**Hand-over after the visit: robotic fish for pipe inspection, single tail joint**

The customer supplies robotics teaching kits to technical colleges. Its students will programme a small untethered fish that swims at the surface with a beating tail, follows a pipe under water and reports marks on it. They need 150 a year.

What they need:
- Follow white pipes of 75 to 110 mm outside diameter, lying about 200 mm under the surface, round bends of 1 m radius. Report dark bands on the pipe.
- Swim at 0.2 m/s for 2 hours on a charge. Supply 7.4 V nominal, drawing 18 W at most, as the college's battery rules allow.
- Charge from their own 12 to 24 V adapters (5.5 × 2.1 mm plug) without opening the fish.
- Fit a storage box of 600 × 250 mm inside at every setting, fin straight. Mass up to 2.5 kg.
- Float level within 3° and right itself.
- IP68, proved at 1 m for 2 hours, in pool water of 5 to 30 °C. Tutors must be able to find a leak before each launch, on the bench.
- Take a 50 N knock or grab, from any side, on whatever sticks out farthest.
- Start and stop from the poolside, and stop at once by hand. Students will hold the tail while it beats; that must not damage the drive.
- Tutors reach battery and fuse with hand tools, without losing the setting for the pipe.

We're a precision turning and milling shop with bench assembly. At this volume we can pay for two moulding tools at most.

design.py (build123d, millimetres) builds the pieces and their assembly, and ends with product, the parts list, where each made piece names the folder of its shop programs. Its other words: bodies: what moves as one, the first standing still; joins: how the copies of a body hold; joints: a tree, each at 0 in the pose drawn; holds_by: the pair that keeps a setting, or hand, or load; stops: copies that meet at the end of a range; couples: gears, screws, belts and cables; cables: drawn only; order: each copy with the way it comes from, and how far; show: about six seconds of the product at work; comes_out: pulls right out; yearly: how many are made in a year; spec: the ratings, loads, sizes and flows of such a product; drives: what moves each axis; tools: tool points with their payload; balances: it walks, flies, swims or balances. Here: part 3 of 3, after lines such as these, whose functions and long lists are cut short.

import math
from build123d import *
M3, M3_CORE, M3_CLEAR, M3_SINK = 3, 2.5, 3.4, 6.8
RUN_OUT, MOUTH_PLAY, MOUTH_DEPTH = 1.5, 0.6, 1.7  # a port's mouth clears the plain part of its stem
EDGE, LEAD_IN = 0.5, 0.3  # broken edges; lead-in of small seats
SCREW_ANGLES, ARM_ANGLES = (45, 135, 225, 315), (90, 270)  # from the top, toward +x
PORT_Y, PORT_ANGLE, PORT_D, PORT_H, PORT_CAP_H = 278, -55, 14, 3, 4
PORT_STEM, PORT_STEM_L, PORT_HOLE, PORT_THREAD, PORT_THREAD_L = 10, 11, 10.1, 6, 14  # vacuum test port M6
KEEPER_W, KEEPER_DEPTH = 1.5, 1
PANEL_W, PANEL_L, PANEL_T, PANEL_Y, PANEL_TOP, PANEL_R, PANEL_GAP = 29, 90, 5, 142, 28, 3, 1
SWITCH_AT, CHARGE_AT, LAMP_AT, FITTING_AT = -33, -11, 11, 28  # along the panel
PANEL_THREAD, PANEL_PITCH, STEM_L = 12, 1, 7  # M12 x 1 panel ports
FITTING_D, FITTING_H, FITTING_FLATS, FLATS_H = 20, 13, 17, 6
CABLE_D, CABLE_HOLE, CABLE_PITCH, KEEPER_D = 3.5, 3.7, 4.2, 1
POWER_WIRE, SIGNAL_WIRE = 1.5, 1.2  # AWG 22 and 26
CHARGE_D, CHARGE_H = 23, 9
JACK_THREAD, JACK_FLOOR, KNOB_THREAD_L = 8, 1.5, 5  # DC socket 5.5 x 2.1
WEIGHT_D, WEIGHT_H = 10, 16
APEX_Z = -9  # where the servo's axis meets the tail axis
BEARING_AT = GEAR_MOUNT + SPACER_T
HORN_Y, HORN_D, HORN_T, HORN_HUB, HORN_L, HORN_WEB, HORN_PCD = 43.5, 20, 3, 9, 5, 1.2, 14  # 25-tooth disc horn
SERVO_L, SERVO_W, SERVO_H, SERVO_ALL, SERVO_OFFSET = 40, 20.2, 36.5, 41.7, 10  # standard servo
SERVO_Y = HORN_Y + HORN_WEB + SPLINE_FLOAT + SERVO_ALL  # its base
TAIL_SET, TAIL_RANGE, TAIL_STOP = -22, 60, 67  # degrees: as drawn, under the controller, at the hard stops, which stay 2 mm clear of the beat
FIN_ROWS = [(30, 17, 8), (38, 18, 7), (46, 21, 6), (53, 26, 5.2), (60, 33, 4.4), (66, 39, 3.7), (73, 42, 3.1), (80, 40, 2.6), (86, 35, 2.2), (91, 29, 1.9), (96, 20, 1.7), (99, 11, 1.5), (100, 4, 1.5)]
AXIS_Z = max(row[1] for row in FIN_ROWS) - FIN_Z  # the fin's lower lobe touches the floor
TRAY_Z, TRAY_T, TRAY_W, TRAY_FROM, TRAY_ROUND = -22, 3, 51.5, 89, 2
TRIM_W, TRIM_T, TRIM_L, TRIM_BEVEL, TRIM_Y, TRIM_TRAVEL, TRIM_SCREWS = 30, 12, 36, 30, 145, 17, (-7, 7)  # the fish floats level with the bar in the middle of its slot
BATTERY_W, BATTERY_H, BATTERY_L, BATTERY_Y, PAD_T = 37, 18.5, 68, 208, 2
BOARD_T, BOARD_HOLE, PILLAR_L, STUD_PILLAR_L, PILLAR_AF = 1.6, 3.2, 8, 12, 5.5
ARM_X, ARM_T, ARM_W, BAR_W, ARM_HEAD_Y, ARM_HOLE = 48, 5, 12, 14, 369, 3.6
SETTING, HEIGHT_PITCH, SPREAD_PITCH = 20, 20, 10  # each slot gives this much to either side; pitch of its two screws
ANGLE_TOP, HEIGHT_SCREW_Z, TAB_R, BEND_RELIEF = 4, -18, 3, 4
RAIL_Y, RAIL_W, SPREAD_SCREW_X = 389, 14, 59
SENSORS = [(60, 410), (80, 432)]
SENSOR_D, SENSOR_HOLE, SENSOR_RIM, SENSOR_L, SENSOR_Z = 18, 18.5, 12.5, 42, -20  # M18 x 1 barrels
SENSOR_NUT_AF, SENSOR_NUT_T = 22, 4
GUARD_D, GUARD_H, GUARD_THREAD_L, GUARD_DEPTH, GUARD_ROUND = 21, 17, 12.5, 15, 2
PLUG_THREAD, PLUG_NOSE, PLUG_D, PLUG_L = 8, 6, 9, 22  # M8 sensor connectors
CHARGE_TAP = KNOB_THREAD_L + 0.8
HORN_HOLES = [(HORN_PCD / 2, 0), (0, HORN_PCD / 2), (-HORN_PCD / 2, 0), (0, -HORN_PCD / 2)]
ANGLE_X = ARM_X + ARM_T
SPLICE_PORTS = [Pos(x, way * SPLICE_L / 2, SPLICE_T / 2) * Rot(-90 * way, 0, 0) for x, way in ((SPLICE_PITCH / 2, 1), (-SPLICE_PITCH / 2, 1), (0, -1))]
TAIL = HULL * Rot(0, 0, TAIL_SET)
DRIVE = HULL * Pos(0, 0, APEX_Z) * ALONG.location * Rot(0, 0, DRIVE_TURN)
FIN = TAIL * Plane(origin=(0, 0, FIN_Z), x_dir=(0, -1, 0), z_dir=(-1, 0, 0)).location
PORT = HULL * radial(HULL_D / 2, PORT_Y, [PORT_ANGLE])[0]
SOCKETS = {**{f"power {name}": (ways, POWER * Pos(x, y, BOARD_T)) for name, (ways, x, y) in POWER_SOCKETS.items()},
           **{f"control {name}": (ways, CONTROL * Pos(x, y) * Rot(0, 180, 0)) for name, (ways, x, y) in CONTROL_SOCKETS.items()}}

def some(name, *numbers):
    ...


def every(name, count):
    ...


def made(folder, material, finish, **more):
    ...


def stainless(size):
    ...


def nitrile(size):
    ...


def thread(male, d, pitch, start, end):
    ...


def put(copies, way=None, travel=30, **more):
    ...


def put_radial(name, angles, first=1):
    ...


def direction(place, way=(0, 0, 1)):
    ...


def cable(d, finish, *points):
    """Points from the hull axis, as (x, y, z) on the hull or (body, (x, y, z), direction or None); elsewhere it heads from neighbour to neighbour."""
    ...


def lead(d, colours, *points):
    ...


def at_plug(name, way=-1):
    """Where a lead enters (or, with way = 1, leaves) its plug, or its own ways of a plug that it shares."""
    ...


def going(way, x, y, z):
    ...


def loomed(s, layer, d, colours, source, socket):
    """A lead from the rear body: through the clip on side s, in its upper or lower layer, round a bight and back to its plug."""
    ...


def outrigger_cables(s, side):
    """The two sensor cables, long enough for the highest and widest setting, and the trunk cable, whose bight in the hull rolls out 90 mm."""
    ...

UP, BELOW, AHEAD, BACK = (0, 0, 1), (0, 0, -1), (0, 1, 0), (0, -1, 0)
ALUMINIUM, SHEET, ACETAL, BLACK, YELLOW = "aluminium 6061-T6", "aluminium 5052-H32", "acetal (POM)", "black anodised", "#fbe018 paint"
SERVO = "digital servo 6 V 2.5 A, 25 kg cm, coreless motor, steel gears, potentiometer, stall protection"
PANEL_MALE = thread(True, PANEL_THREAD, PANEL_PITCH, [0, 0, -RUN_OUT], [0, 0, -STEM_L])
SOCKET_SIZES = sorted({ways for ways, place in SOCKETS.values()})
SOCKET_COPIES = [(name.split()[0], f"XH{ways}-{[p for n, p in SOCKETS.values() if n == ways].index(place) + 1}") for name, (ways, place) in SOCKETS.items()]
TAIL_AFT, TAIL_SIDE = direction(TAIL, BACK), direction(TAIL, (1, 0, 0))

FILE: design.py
OUTRIGGERS = [(1, "right", "Right angle-1", (1, 2)), (-1, "left", "Left angle-1", (3, 4))]  # side, name, angle, numbers of its paired copies


def plugs(*names):
    return [f"Plug {copy}" for name, (board, copy) in zip(SOCKETS, SOCKET_COPIES) if name in names]


def board_steps(board, way):
    return [put(f"{board.capitalize()} board-1"), put([f"Socket {copy}" for name, copy in SOCKET_COPIES if name == board], way, 15)]


def outrigger_steps(s, side, angle, pair):
    k, out = pair[1] // 2, (s, 0, 0)
    return [
        put(some("Arm saddle", *pair), out), put(f"Outrigger arm-{k}", out), put(some("Arm screw", *pair), out),
        put([f"Cable clip-{k}", f"Splice-{k}"], out), put(f"Splice washer-{k}", out), put([f"Clip screw-{k}", f"Splice screw-{k}"], out),
        put(angle, out), put(some("Height screw", *pair), out, 15), put(some("Height washer", *pair), (-s, 0, 0), 7), put(some("Height nut", *pair), (-s, 0, 0), 6.5),
        {"group": f"{side} sensors", "steps": [put(f"Sensor plate-{k}"), put(some("Sensor", *pair), UP, 50), put(some("Sensor nut", *pair), UP), put(some("Sensor nut", *[n + 4 for n in pair]), BELOW),
                                               put(some("Sensor cap", *pair), UP, 15)]},
        put(f"@{side} sensors", UP, 50), put(some("Spread screw", *pair), UP, 15), put(some("Spread washer", *pair), BELOW, 10), put(some("Spread nut", *pair), BELOW, 10),
        put(some("Cable plug", 3 * k - 2, 3 * k - 1), AHEAD, 8), put(f"Cable plug-{3 * k}", BACK, 8)]


product = {
    "name": "Single-joint robotic fish for pipe inspection",
    "yearly": 150,
    "pieces": {
        "Rear body": made("rear_body", "ABS", YELLOW),
        "Panel tub": made("panel_tub", "ABS", YELLOW),
        "Front hull": made("front_hull", "ABS", YELLOW),
        "Collar": made("collar", ACETAL, "black plastic"),
        "Dome": made("dome", "PC", "clear"),
        "Dome ring": made("dome_ring", ALUMINIUM, BLACK),
        "Rear cap": made("rear_cap", ACETAL, "black plastic"),
        "Port boss": made("port_boss", "ABS", "black plastic", threads=[thread(False, PORT_THREAD, 1, [0, 0, PORT_H - MOUTH_DEPTH], [0, 0, -PORT_STEM_L])]),
        "Port cap": made("port_cap", ACETAL, "black plastic", threads=[thread(True, PORT_THREAD, 1, [0, 0, -RUN_OUT], [0, 0, -PORT_THREAD_L])]),
        "Panel": made("panel", ALUMINIUM, BLACK, threads=[thread(False, PANEL_THREAD, PANEL_PITCH, [0, y, -MOUTH_DEPTH], [0, y, -PANEL_T]) for y in (SWITCH_AT, CHARGE_AT, FITTING_AT)]),
        "Charge port": made("charge_port", ALUMINIUM, BLACK, threads=[PANEL_MALE, thread(False, PANEL_THREAD, PANEL_PITCH, [0, 0, CHARGE_H - MOUTH_DEPTH], [0, 0, CHARGE_H - CHARGE_TAP]),
                                                                     thread(False, JACK_THREAD, 1, [0, 0, JACK_FLOOR], [0, 0, -STEM_L])]),
        "Knob": made("knob", ACETAL, "#d6d3c8 plastic", threads=[thread(True, PANEL_THREAD, PANEL_PITCH, [0, 0, -RUN_OUT], [0, 0, -KNOB_THREAD_L])]),
        "Cable fitting": made("cable_fitting", "brass C360", "nickel", threads=[PANEL_MALE]),
        "Upper band": made("upper_band", SHEET, BLACK),
        "Lower band": made("lower_band", SHEET, BLACK),
        "Band liner": made("band_liner", "foam", "black foam"),
        "Trim weight": made("trim_weight", "brass C360", "brass", threads=[thread(False, M3, 0.5, [0, 0, 0], [0, 0, WEIGHT_H])]),
        "Seal gland": made("seal_gland", ALUMINIUM, BLACK),
        "Tail shaft": made("tail_shaft", "stainless steel 316", "stainless steel"),
        "Drive shaft": made("drive_shaft", "stainless steel 303", "stainless steel"),
        "Gear spacer": made("gear_spacer", "brass C360", "brass"),
        "Bearing sleeve": made("bearing_sleeve", "brass C360", "brass"),
        "Servo bracket": made("servo_bracket", ALUMINIUM, "aluminium"),
        "Fin holder": made("fin_holder", ALUMINIUM, BLACK),
        "Fin": made("fin", "silicone", "black rubber"),
        "Root plate": made("root_plate", "stainless steel 304", "stainless steel"),
        "Tray": made("tray", "phenolic laminate", "#9a8a4a plastic"),
        "Tray bracket": made("tray_bracket", SHEET, "aluminium"),
        "Ballast plate": made("ballast_plate", "mild steel S235", "zinc steel"),
        "Trim bar": made("trim_bar", "mild steel S235", "zinc steel"),
        "Trim clamp": made("trim_clamp", "mild steel S235", "zinc steel"),
        "Battery pad": made("battery_pad", "foam", "dark grey foam"),
        "Power board": made("power_board", "FR4", "green plastic"),
        "Control board": made("control_board", "FR4", "green plastic"),
        "Arm saddle": made("arm_saddle", "PA12", "dark grey plastic"),
        "Outrigger arm": made("outrigger_arm", ALUMINIUM, "aluminium"),
        "Right angle": made("right_angle", SHEET, "aluminium"),
        "Left angle": made("left_angle", SHEET, "aluminium"),
        "Sensor plate": made("sensor_plate", SHEET, "aluminium"),
        "Sensor cap": made("sensor_cap", "ABS", "black plastic", threads=[thread(False, SENSOR_D, 1, [0, 0, 0], [0, 0, GUARD_THREAD_L])]),

        "Servo case": {"bought": SERVO, "finish": "dark grey plastic", "grams": 62},
        "Servo output": {"bought": SERVO, "finish": "steel", "grams": 2, "threads": [thread(False, M3, 0.5, [0, 0, SERVO_ALL], [0, 0, SERVO_ALL - 6])]},
        "Servo horn": {"bought": "servo disc horn 25T, 20 mm", "material": ALUMINIUM, "finish": "aluminium", "grams": 3, "threads": [thread(False, M3, 0.5, [x, y, 0], [x, y, -HORN_T]) for x, y in HORN_HOLES]},
        "Mitre gear": {"bought": "mitre bevel gear module 0.8, 20 teeth, case hardened, bore 6, pin hole 2", "material": "case-hardening steel 16MnCr5", "finish": "blackened steel", "grams": 6.5},
        "Gear pin": {"bought": "spring pin ISO 8752, 2 x 12", "material": "spring steel", "finish": "blackened steel", "grams": 0.2},
        **{f"Bearing {ring}": {"bought": "BEARING 686"} for ring in ("outer", "inner")},
        **{f"Drive bearing {ring}": {"bought": "BEARING 626"} for ring in ("outer", "inner")},
        "Shaft seal": {**nitrile("rotary shaft seal 6 x 15 x 4, twin lip, NBR"), "grams": 1},
        "Hull O-ring": nitrile("ORING 78x2.5"), "Cap O-ring": nitrile("ORING 56x2.5"), "Dome O-ring": nitrile("ORING 71x2.5"),
        "Gland O-ring": nitrile("ORING 15.5x1.5"), "Panel O-ring": nitrile("ORING 12x1.5"), "Port O-ring": nitrile("ORING 6x1.5"),
        "Window O-ring": {**nitrile("O-ring 30 x 1.5, NBR, laid in an oval groove"), "grams": 0.2},
        "Main switch": {"bought": "latching push switch M12, IP68, 24 V 5 A", "finish": "stainless steel", "grams": 12, "threads": [thread(True, PANEL_THREAD, PANEL_PITCH, [0, 0, 0], [0, 0, -12])]},
        "Charge socket": {"bought": "JACK 5.5x2.1"},
        "Lamp": {"bought": "LED 5", "finish": "red plastic"},
        "Potting": {"bought": "polyurethane potting compound", "finish": "dark grey plastic", "grams": 1.5},
        "Battery": {"bought": "lithium-ion battery pack 2S 18650, 7.4 V 2000 mAh, with protection board and thermistor", "finish": "blue plastic", "grams": 100},
        "Battery strap": {"bought": "hook-and-loop strap 25 mm", "material": "fabric", "finish": "black fabric", "grams": 2},

        "Sensor": {"bought": "diffuse photoelectric sensor M18, red light, IP68, 5 V 25 mA, NPN, adjustable range", "finish": "#e8b820 plastic", "grams": 18,
                   "threads": [thread(True, SENSOR_D, 1, [0, 0, EDGE], [0, 0, SENSOR_L - EDGE])]},
        "Sensor nut": {"bought": "plastic lock nut M18x1", "material": "PA6", "finish": "black plastic", "grams": 1, "threads": [thread(False, SENSOR_D, 1, [0, 0, 0], [0, 0, SENSOR_NUT_T])]},
        "Splice": {"bought": "Y splitter with three M8 sockets for sensor cables, IP68", "finish": "black plastic", "grams": 8,
                   "threads": [thread(False, PLUG_THREAD, 1, list(port.position), list((port * Pos(0, 0, -PLUG_NOSE - 1)).position)) for port in SPLICE_PORTS]},
        "Cable plug": {"bought": "M8 plug connector, 4 pins, wired on its cable, IP68", "finish": "black plastic", "grams": 4, "threads": [thread(True, PLUG_THREAD, 1, [0, 0, 0], [0, 0, -PLUG_NOSE])]},
        "Cable clip": {"bought": "nylon snap-in cable clip 3.5 mm", "material": "PA6", "finish": "light grey plastic", "grams": 0.3},
        "Loom clip": {"bought": "self-adhesive nylon cable clip 5.5 mm", "material": "PA6", "finish": "light grey plastic", "grams": 0.4},
        "Antenna": {"bought": "helical antenna 433 MHz, solder pin", "finish": "brass", "grams": 0.5},
        "Mark sensor": {"bought": "reflective light sensor module, 3.3 V 20 mA, analogue output, 300 mm, solder pins", "finish": "black plastic", "grams": 2},
        "Pillar": {"bought": "hexagon pillar M3x8, female both ends", "material": "brass C360", "finish": "brass", "grams": 1.3, "threads": [thread(False, M3, 0.5, [0, 0, 0], [0, 0, PILLAR_L])]},
        "Stud pillar": {"bought": "hexagon pillar M3x12, male and female", "material": "brass C360", "finish": "brass", "grams": 2.5,
                        "threads": [thread(False, M3, 0.5, [0, 0, STUD_PILLAR_L], [0, 0, 4]), thread(True, M3, 0.5, [0, 0, 0], [0, 0, -6])]},
        **{f"Socket XH{n}": {"bought": f"JST XH header connector, {n} ways, 3 A", "finish": "white plastic", "grams": 0.4} for n in SOCKET_SIZES},
        **{f"Plug XH{n}": {"bought": f"JST XH plug connector, {n} ways, 3 A", "finish": "white plastic", "grams": 0.3} for n in SOCKET_SIZES},
        "Insert": {"bought": "INSERT M3x4"}, "Arm insert": {"bought": "INSERT M4x6"},
        # Screws that run in metal have a nylon locking patch; the panel's stems take threadlocker
        "Joint screw": stainless("ISO10642 M3x8"), "Pillar screw": stainless("ISO10642 M3x6"), "Trim screw": stainless("ISO10642 M4x20"),
        **{f"{name} screw": stainless("ISO10642 M3x10") for name in ("Cap", "Collar", "Ring", "Gland", "Tray")},
        "Panel screw": stainless("ISO7380 M3x10"), "Spread screw": stainless("ISO7380 M3x12"), "Height screw": stainless("ISO7380 M3x14"),
        **{f"{name} screw": stainless("ISO7380 M3x6") for name in ("Horn", "Board", "Clip")},
        **{f"{name} screw": stainless("ISO4762 M3x10") for name in ("Bracket", "Servo", "Pinch")},
        "Wing screw": stainless("ISO4762 M3x8"), "Band screw": stainless("ISO4762 M3x16"), "Band nut": stainless("ISO4032 M3"), "Splice screw": stainless("ISO7380 M3x16"), "Arm screw": stainless("ISO7380 M4x16"),
        "Fin screw": stainless("ISO4762 M3x6"), "Holder clip": {**stainless("DIN6799 3.2"), "material": "stainless spring steel 301"},
        "Ballast screw": stainless("ISO4762 M4x10"), **{f"{name} washer": stainless("ISO7089 M3") for name in ("Servo", "Height", "Spread", "Splice")},
        **{f"{name} nut": stainless("ISO10511 M3") for name in ("Tray", "Height", "Spread")},
    },
    "bodies": {
        "hull": ["Rear body-1"],
        "tail": ["Tail shaft-1", "Mitre gear-1", "Gear spacer-1", "Gear pin-1", *some("Bearing inner", 1, 2), "Fin holder-1", "Pinch screw-1", "Holder clip-1", *every("Fin screw", 2), "Fin-1", "Root plate-1"],
        "drive": ["Drive shaft-1", "Mitre gear-2", "Gear spacer-2", "Gear pin-2", *every("Drive bearing inner", 2), "Bearing sleeve-1", "Servo output-1", "Servo horn-1", *every("Horn screw", 4)],
        "knob": ["Knob-1"],
        "trim": ["Trim bar-1", "Trim clamp-1", *every("Trim screw", 2)],
        **{f"{side} angle": [angle, *some("Height screw", *pair), *some("Height washer", *pair), *some("Height nut", *pair)] for s, side, angle, pair in OUTRIGGERS},
        **{f"{side} sensors": [f"Sensor plate-{pair[1] // 2}", *[copy for name in ("Spread screw", "Spread washer", "Spread nut", "Sensor", "Sensor cap", "Sensor nut") for copy in some(name, *pair)],
                               *some("Sensor nut", *[n + 4 for n in pair])] for s, side, angle, pair in OUTRIGGERS},
    },
    "joins": [
        *[[f"Insert-{n}", "Front hull-1" if n <= 4 else "Panel tub-1", "press"] for n in range(1, 11)],  # the knurled inserts are melted in with a hot iron
        *[[f"Arm insert-{n}", "Front hull-1" if n <= 2 else "Collar-1", "press"] for n in range(1, 5)],
        ["Panel tub-1", "Rear body-1", "glue"],  # solvent-welded
        ["Port boss-1", "Front hull-1", "glue"], ["Lamp-1", "Panel-1", "glue"], ["Potting-1", "Cable fitting-1", "glue"], ["Battery pad-1", "Tray-1", "glue"],
        ["Band liner-1", "Lower band-1", "glue"], *[[copy, "Panel tub-1", "glue"] for copy in every("Loom clip", 2)],
        ["Battery strap-1", "Battery-1", "tie"], ["Battery strap-1", "Tray-1", "tie"],  # the strap is drawn tight and closes by hook and loop
        ["Shaft seal-1", "Seal gland-1", "press"],
        *[[copy, "Tail shaft-1", "press"] for copy in every("Bearing inner", 2)], *[[copy, "Drive shaft-1", "press"] for copy in every("Drive bearing inner", 2)],
        ["Gear pin-1", "Tail shaft-1", "press"], ["Gear pin-2", "Drive shaft-1", "press"],
        ["Fin holder-1", "Tail shaft-1", "clamp"], ["Holder clip-1", "Tail shaft-1", "snap"],
        ["Fin-1", "Root plate-1", "overmould"],
        ["Antenna-1", "Control board-1", "solder"], ["Mark sensor-1", "Control board-1", "solder"],
        *[[f"Socket {copy}", f"{board.capitalize()} board-1", "solder"] for board, copy in SOCKET_COPIES],
        *[[f"Plug {copy}", f"Socket {copy}", "press"] for board, copy in SOCKET_COPIES],  # the plugs hold by their friction locks and pull out by hand
    ],
    "joints": [
        {"name": "tail", "type": "hinge", "on": "hull", "moves": "tail", "at": [0, 0, AXIS_Z + APEX_Z], "axis": UP, "range": [-TAIL_RANGE - TAIL_SET, TAIL_RANGE - TAIL_SET]},
        {"name": "servo", "type": "hinge", "on": "hull", "moves": "drive", "at": [0, BEARING_AT, AXIS_Z + APEX_Z], "axis": AHEAD},
        {"name": "knob", "type": "screw", "on": "hull", "moves": "knob", "at": [0, PANEL_Y + CHARGE_AT, AXIS_Z + PANEL_TOP + CHARGE_H], "axis": UP, "pitch": PANEL_PITCH,
         "range": [0, 360 * (KNOB_THREAD_L + 1) / PANEL_PITCH], "comes_out": True},
        {"name": "trim", "type": "slide", "on": "hull", "moves": "trim", "at": [0, TRIM_Y, AXIS_Z + TRAY_Z], "axis": AHEAD, "range": [-TRIM_TRAVEL, TRIM_TRAVEL], "holds_by": ["Trim bar-1", "Tray-1"]},
        *[{"name": f"{side} height", "type": "slide", "on": "hull", "moves": f"{side} angle", "at": [s * ANGLE_X, ARM_HEAD_Y, AXIS_Z + HEIGHT_SCREW_Z], "axis": UP, "range": [-SETTING, SETTING],
           "holds_by": [angle, f"Outrigger arm-{pair[1] // 2}"]} for s, side, angle, pair in OUTRIGGERS],
        *[{"name": f"{side} spread", "type": "slide", "on": f"{side} angle", "moves": f"{side} sensors", "at": [s * SPREAD_SCREW_X, RAIL_Y, AXIS_Z + ANGLE_TOP], "axis": [s, 0, 0], "range": [-SETTING, SETTING],
           "holds_by": [f"Sensor plate-{pair[1] // 2}", angle]} for s, side, angle, pair in OUTRIGGERS],
    ],
    "stops": [
        *[{"joint": "trim", "at": way * TRIM_TRAVEL, "between": [f"Trim screw-{n}", "Tray-1"]} for way, n in ((-1, 1), (1, 2))],
        *[{"joint": f"{side} height", "at": way * SETTING, "between": [f"Height screw-{n}", f"Outrigger arm-{pair[1] // 2}"]} for s, side, angle, pair in OUTRIGGERS for way, n in zip((-1, 1), pair)],
        *[{"joint": f"{side} spread", "at": s * way * SETTING, "between": [f"Spread screw-{n}", angle]} for s, side, angle, pair in OUTRIGGERS for way, n in zip((-1, 1), pair)],
    ],
    "couples": [{"follows": "servo", "drive": "tail", "ratio": -1, "between": ["Mitre gear-2", "Mitre gear-1"]}],
    # The servo gives 0.87 N m rated and 2.46 N m at stall on 6 V, and turns 60 degrees in 0.142 s; the mitre pair passes 95% of it.
    "drives": [{"joint": "tail", "by": ["Servo case-1", "Servo output-1"], "rated": 0.82, "peak": 2.3, "speed": 420, "brake": False}],
    "tools": [{"on": "Fin-1", "at": list((FIN * Pos(FIN_ROWS[-1][0], 0)).position), "payload_kg": 0}],  # the fin's tip: it pushes water and carries nothing
    "balances": True,  # it swims at the surface, kept upright by its ballast
    # Rails:    battery 7.4 V, 5 A fuse, main switch (also the stop button: it cuts every rail)
    #           6 V 3 A from the step-down converter on the power board, which the controller can switch off: servo, 2.5 A at stall
    #           (at stall on a battery that is nearly flat, this rail sags to about 5.1 V, and the torque with it)
    #           5 V 0.3 A from the regulator on the power board: four sensors at 25 mA, panel lamp, control board
    #           3.3 V 0.1 A from the regulator on the control board: microcontroller, radio, mark sensor and lamps
    # Charging: 12 to 24 V at the socket; the charger on the power board gives 0.67 A up to 8.26 V, and stops outside 0 to 40 C by the pack's thermistor, also with the switch off
    # Servo:    its own driver and potentiometer; supply and pulses by the servo lead, from the controller through the link lead
    #           a shunt tells the controller its current, and a second of stall drops the 6 V rail; the servo itself cuts its current by 80% after eight
    # Sensors:  two inputs a side, by plug, splice, trunk cable, potted fitting, power board and link lead; the mark sensor stands on the control board
    # Battery:  its voltage reaches an analogue input by the link lead
    # Plugs:    lamp 2 ways; servo 3; battery and thermistor 4; panel (switch, two empty ways, charge socket) 6; both trunk cables 8; link 10
    # Radio:    433 MHz, on the control board: start, stop, steering, gait, new programs and the marks found
    # Start:    by radio, or by a magnet held to the reed switch in the dome
    "cables": [
        *outrigger_cables(1, "right"), *outrigger_cables(-1, "left"),
        cable(KEEPER_D, "grey plastic", going(BACK, *(PORT * Pos(0, KEEPER_DEPTH - PORT_D / 2 - KEEPER_D / 2, PORT_H + PORT_CAP_H / 2)).position - Vector(0, 0, AXIS_Z)),
              (-40, 252, 23), (-37, 220, 28), (-29, 188, 36), (-19, 174, 42.5), going((1, 0, -0.5), -FITTING_D / 2, PANEL_Y + FITTING_AT, PANEL_TOP + FITTING_H - 3)),
        *lead(POWER_WIRE, ("red", "white", "white", "black"), going(BACK, 16, BATTERY_Y - BATTERY_L / 2, -6), (17.5, 168, -3), (17, 161, 3), going((-0.4, -1, 0), 14, 154, 4.5), at_plug("power battery")),
        *loomed(1, 1, POWER_WIRE, ("red", "red"), [going(BELOW, 0, PANEL_Y + SWITCH_AT, PANEL_TOP - 21), going((0.8, 0.6, 0), 5, 113, 2), (21, 130, 9)], "switch"),
        *loomed(1, -1, SIGNAL_WIRE, ("black", "red"), [going(BELOW, 0, PANEL_Y + LAMP_AT, PANEL_TOP - PANEL_T - 5), going((1, 0, 0), 6, 153, 11.5), (19, 155, 11.5), (23, 161, 17)], "lamp"),
        *loomed(-1, -1, POWER_WIRE, ("black", "red"), [going(BELOW, 0, PANEL_Y + CHARGE_AT, PANEL_TOP + JACK_FLOOR - 13), going((-1, 0.4, 0), -6, 133, 10), (-20, 143, 11), (-23, 156, 17)], "charge"),
        *loomed(-1, 1, POWER_WIRE, ("brown", "red", "orange"), [going(BELOW, 0, SERVO_Y - 4, APEX_Z + SERVO_OFFSET - SERVO_L / 2 - 3), going((-1, 0, 0), -7, 83, -28), (-22, 84, -19), (-29, 96, -2), (-27, 135, 19)], "servo"),
        *lead(SIGNAL_WIRE, ("red", "black", "orange", "yellow", "green", "blue", "violet", "grey", "white", "brown"), at_plug("power link", 1), going(AHEAD, 0, 171, 5), going(AHEAD, 0, 240, 5),
              going(AHEAD, 0, 315, 0), at_plug("control link")),
    ],
    "order": [
        # Each bearing is pressed on its shaft by its inner ring, and slides into its seat. The seal comes last, over the cone.
        {"group": "gland", "steps": [put("Seal gland-1"), put("Gland O-ring-1", UP, 10)]},
        {"group": "tail cartridge", "steps": [
            put("Tail shaft-1"), put(["Bearing outer-1", "Bearing inner-1"], BELOW, 20), put("Mitre gear-1", UP, 20), put("Gear pin-1", TAIL_SIDE, 15), put("Gear spacer-1", UP, 10),
            put(["Bearing outer-2", "Bearing inner-2"], UP, 10), put("@gland", BELOW, 20), put("Shaft seal-1", BELOW, 15)]},
        {"group": "drive shaft", "steps": [put("Drive shaft-1"), put("Servo horn-1", AHEAD, 10), put(every("Horn screw", 4), BACK, 40)]},
        {"group": "servo drive", "steps": [
            put("Servo bracket-1"), put("@drive shaft", AHEAD, 60), put(["Drive bearing outer-2", "Drive bearing inner-2"], BACK, 35), put("Bearing sleeve-1", BACK),
            put(["Drive bearing outer-1", "Drive bearing inner-1"], BACK, 20), put("Gear spacer-2", BACK, 12), put("Mitre gear-2", BACK, 12),
            put("Gear pin-2", direction(DRIVE, (1, 0, 0)), 15), put(["Servo case-1", "Servo output-1"], AHEAD), put(some("Servo washer", 1, 2), (-1, 0, 0)), put(some("Servo washer", 3, 4), (1, 0, 0)),
            put(every("Servo screw", 4), AHEAD, 40)]},
        {"group": "stern", "steps": [
            put("Rear cap-1"), put("@tail cartridge", BELOW, 50), put(every("Gland screw", 2), BELOW, 15), put("@servo drive", AHEAD, 50), put(every("Bracket screw", 4), AHEAD, 50),
            put("Cap O-ring-1", AHEAD, 60), put("Cap O-ring-2", AHEAD, 60)]},
        {"group": "panel", "steps": [
            put("Panel-1"), put(some("Panel O-ring", 1, 2, 3), UP, 10), put(["Charge port-1", "Cable fitting-1"], UP), put("Main switch-1", UP), put("Lamp-1", BELOW, 15), put("Potting-1", in_place="poured"),
            put("Charge socket-1", UP), put("Panel O-ring-4", UP, 10), put("Knob-1", UP, 10)]},
        {"group": "power board", "steps": board_steps("power", UP)},
        {"group": "control board", "steps": [*board_steps("control", BACK), put(["Antenna-1", "Mark sensor-1"], AHEAD, 15), put(plugs("control link"), BACK, 15)]},
        {"group": "collar", "steps": [put("Collar-1"), *put_radial("Arm insert", ARM_ANGLES, 3), put("Hull O-ring-3", BACK), put("Hull O-ring-4", BACK), put("Dome O-ring-1", AHEAD)]},
        {"group": "chassis", "steps": [
            put("Tray-1"), put(["Tray bracket-1", *every("Pillar", 4)], UP), put(every("Tray screw", 2) + every("Pillar screw", 4), BELOW, 15), put(every("Tray nut", 2), UP, 10),
            put("Ballast plate-1", BELOW), put(every("Ballast screw", 2), UP, 20), put("@collar", AHEAD), put(every("Wing screw", 2), BACK, 20),
            put("@power board", UP, 15), put(some("Board screw", 1, 2, 3, 4), UP, 15), put("Battery pad-1", UP), put("Battery-1", UP), put("Battery strap-1", in_place="threaded"),
            put(every("Stud pillar", 4), AHEAD, 15), put("@control board", AHEAD), put(some("Board screw", 5, 6, 7, 8), AHEAD, 15), put(plugs("power link", "power battery"), UP, 15),
            # The dome ring goes on before the collar enters the front hull: its rear face is the shoulder that stops the collar at its screw holes.
            put("Dome-1", AHEAD, 55), put("Dome ring-1", AHEAD, 90), *put_radial("Ring screw", SCREW_ANGLES)]},
        {"group": "head", "steps": [
            put("Front hull-1"), *put_radial("Insert", SCREW_ANGLES), *put_radial("Arm insert", ARM_ANGLES), put("Hull O-ring-1", BACK), put("Hull O-ring-2", BACK), *put_radial("Port boss", [PORT_ANGLE]),
            put("@chassis", AHEAD, 230), *put_radial("Collar screw", SCREW_ANGLES),
            put("Trim clamp-1", BACK, 70), put("Trim bar-1", BELOW), put(every("Trim screw", 2), BELOW),
            # The rear body's leads are plugged from above while the head lies 90 mm out on the bench, the tray's tip already in the mouth.
            put(plugs("power panel", "power lamp", "power servo", "power sensors"), UP, 15)]},
        {"group": "fin", "steps": [put("Root plate-1"), put("Fin-1", in_place="poured")]},
        put("Rear body-1"), put("Panel tub-1", UP, 35), put(some("Insert", *range(5, 11)), UP), put(every("Loom clip", 2), AHEAD, 60),
        put("@stern", BACK, 80), *put_radial("Cap screw", SCREW_ANGLES),
        put(every("Window O-ring", 2), UP), put("@panel", UP, 45), put(every("Panel screw", 6), UP),
        # For battery, fuse and trim the hull is parted here: trunk plugs, port cap and four screws. The outriggers stay on the head, as they were set.
        put("@head", AHEAD, 145), *put_radial("Joint screw", SCREW_ANGLES), *put_radial("Port O-ring", [PORT_ANGLE]), *put_radial("Port cap", [PORT_ANGLE]),
        put("Fin holder-1", BELOW, 45), put("Holder clip-1", direction(TAIL, (-1, 0, 0)), 10), put("Pinch screw-1", TAIL_SIDE, 15), put("@fin", TAIL_AFT), put(every("Fin screw", 2), TAIL_SIDE, 15),
        {"group": "lower band", "steps": [put("Lower band-1"), put("Band liner-1", UP, 50)]},
        put("Upper band-1", UP, 50), put("@lower band", BELOW, 50), put(every("Band screw", 2), BELOW), put(every("Band nut", 2), UP), put(every("Trim weight", 2), UP),
        *[step for outrigger in OUTRIGGERS for step in outrigger_steps(*outrigger)],
    ],
    "show": [
        {"move": {"tail": -TAIL_SET, "right height": -12, "left height": -12, "right spread": 10, "left spread": 10}, "seconds": 0.8},
        *[{"move": {"tail": angle - TAIL_SET}, "seconds": 0.35} for angle in (25, -25, 25, -25, 60, 15, 60, 15, -60, -15, -60)],
        {"light": True, "seconds": 0.4},
        *[{"move": {"tail": angle - TAIL_SET}, "seconds": 0.35} for angle in (25, -25)],
        {"move": {"tail": 0, "right height": 0, "left height": 0, "right spread": 0, "left spread": 0}, "seconds": 0.5},
    ],
    "spec": {"grams": 2050, "volts": 7.4, "watts": 18, "ip": 68, "run_hours": 2,
             # The tail at stall, and a knock or a hand on an outer sensor from each way
             "loads": [{"joint": "tail", "newton_metres": 2.3}, *[{"on": "Sensor-2", "newtons": 50, "way": way, "at": [*SENSORS[1], AXIS_Z]} for way in (BELOW, BACK, (1, 0, 0))]]},
}
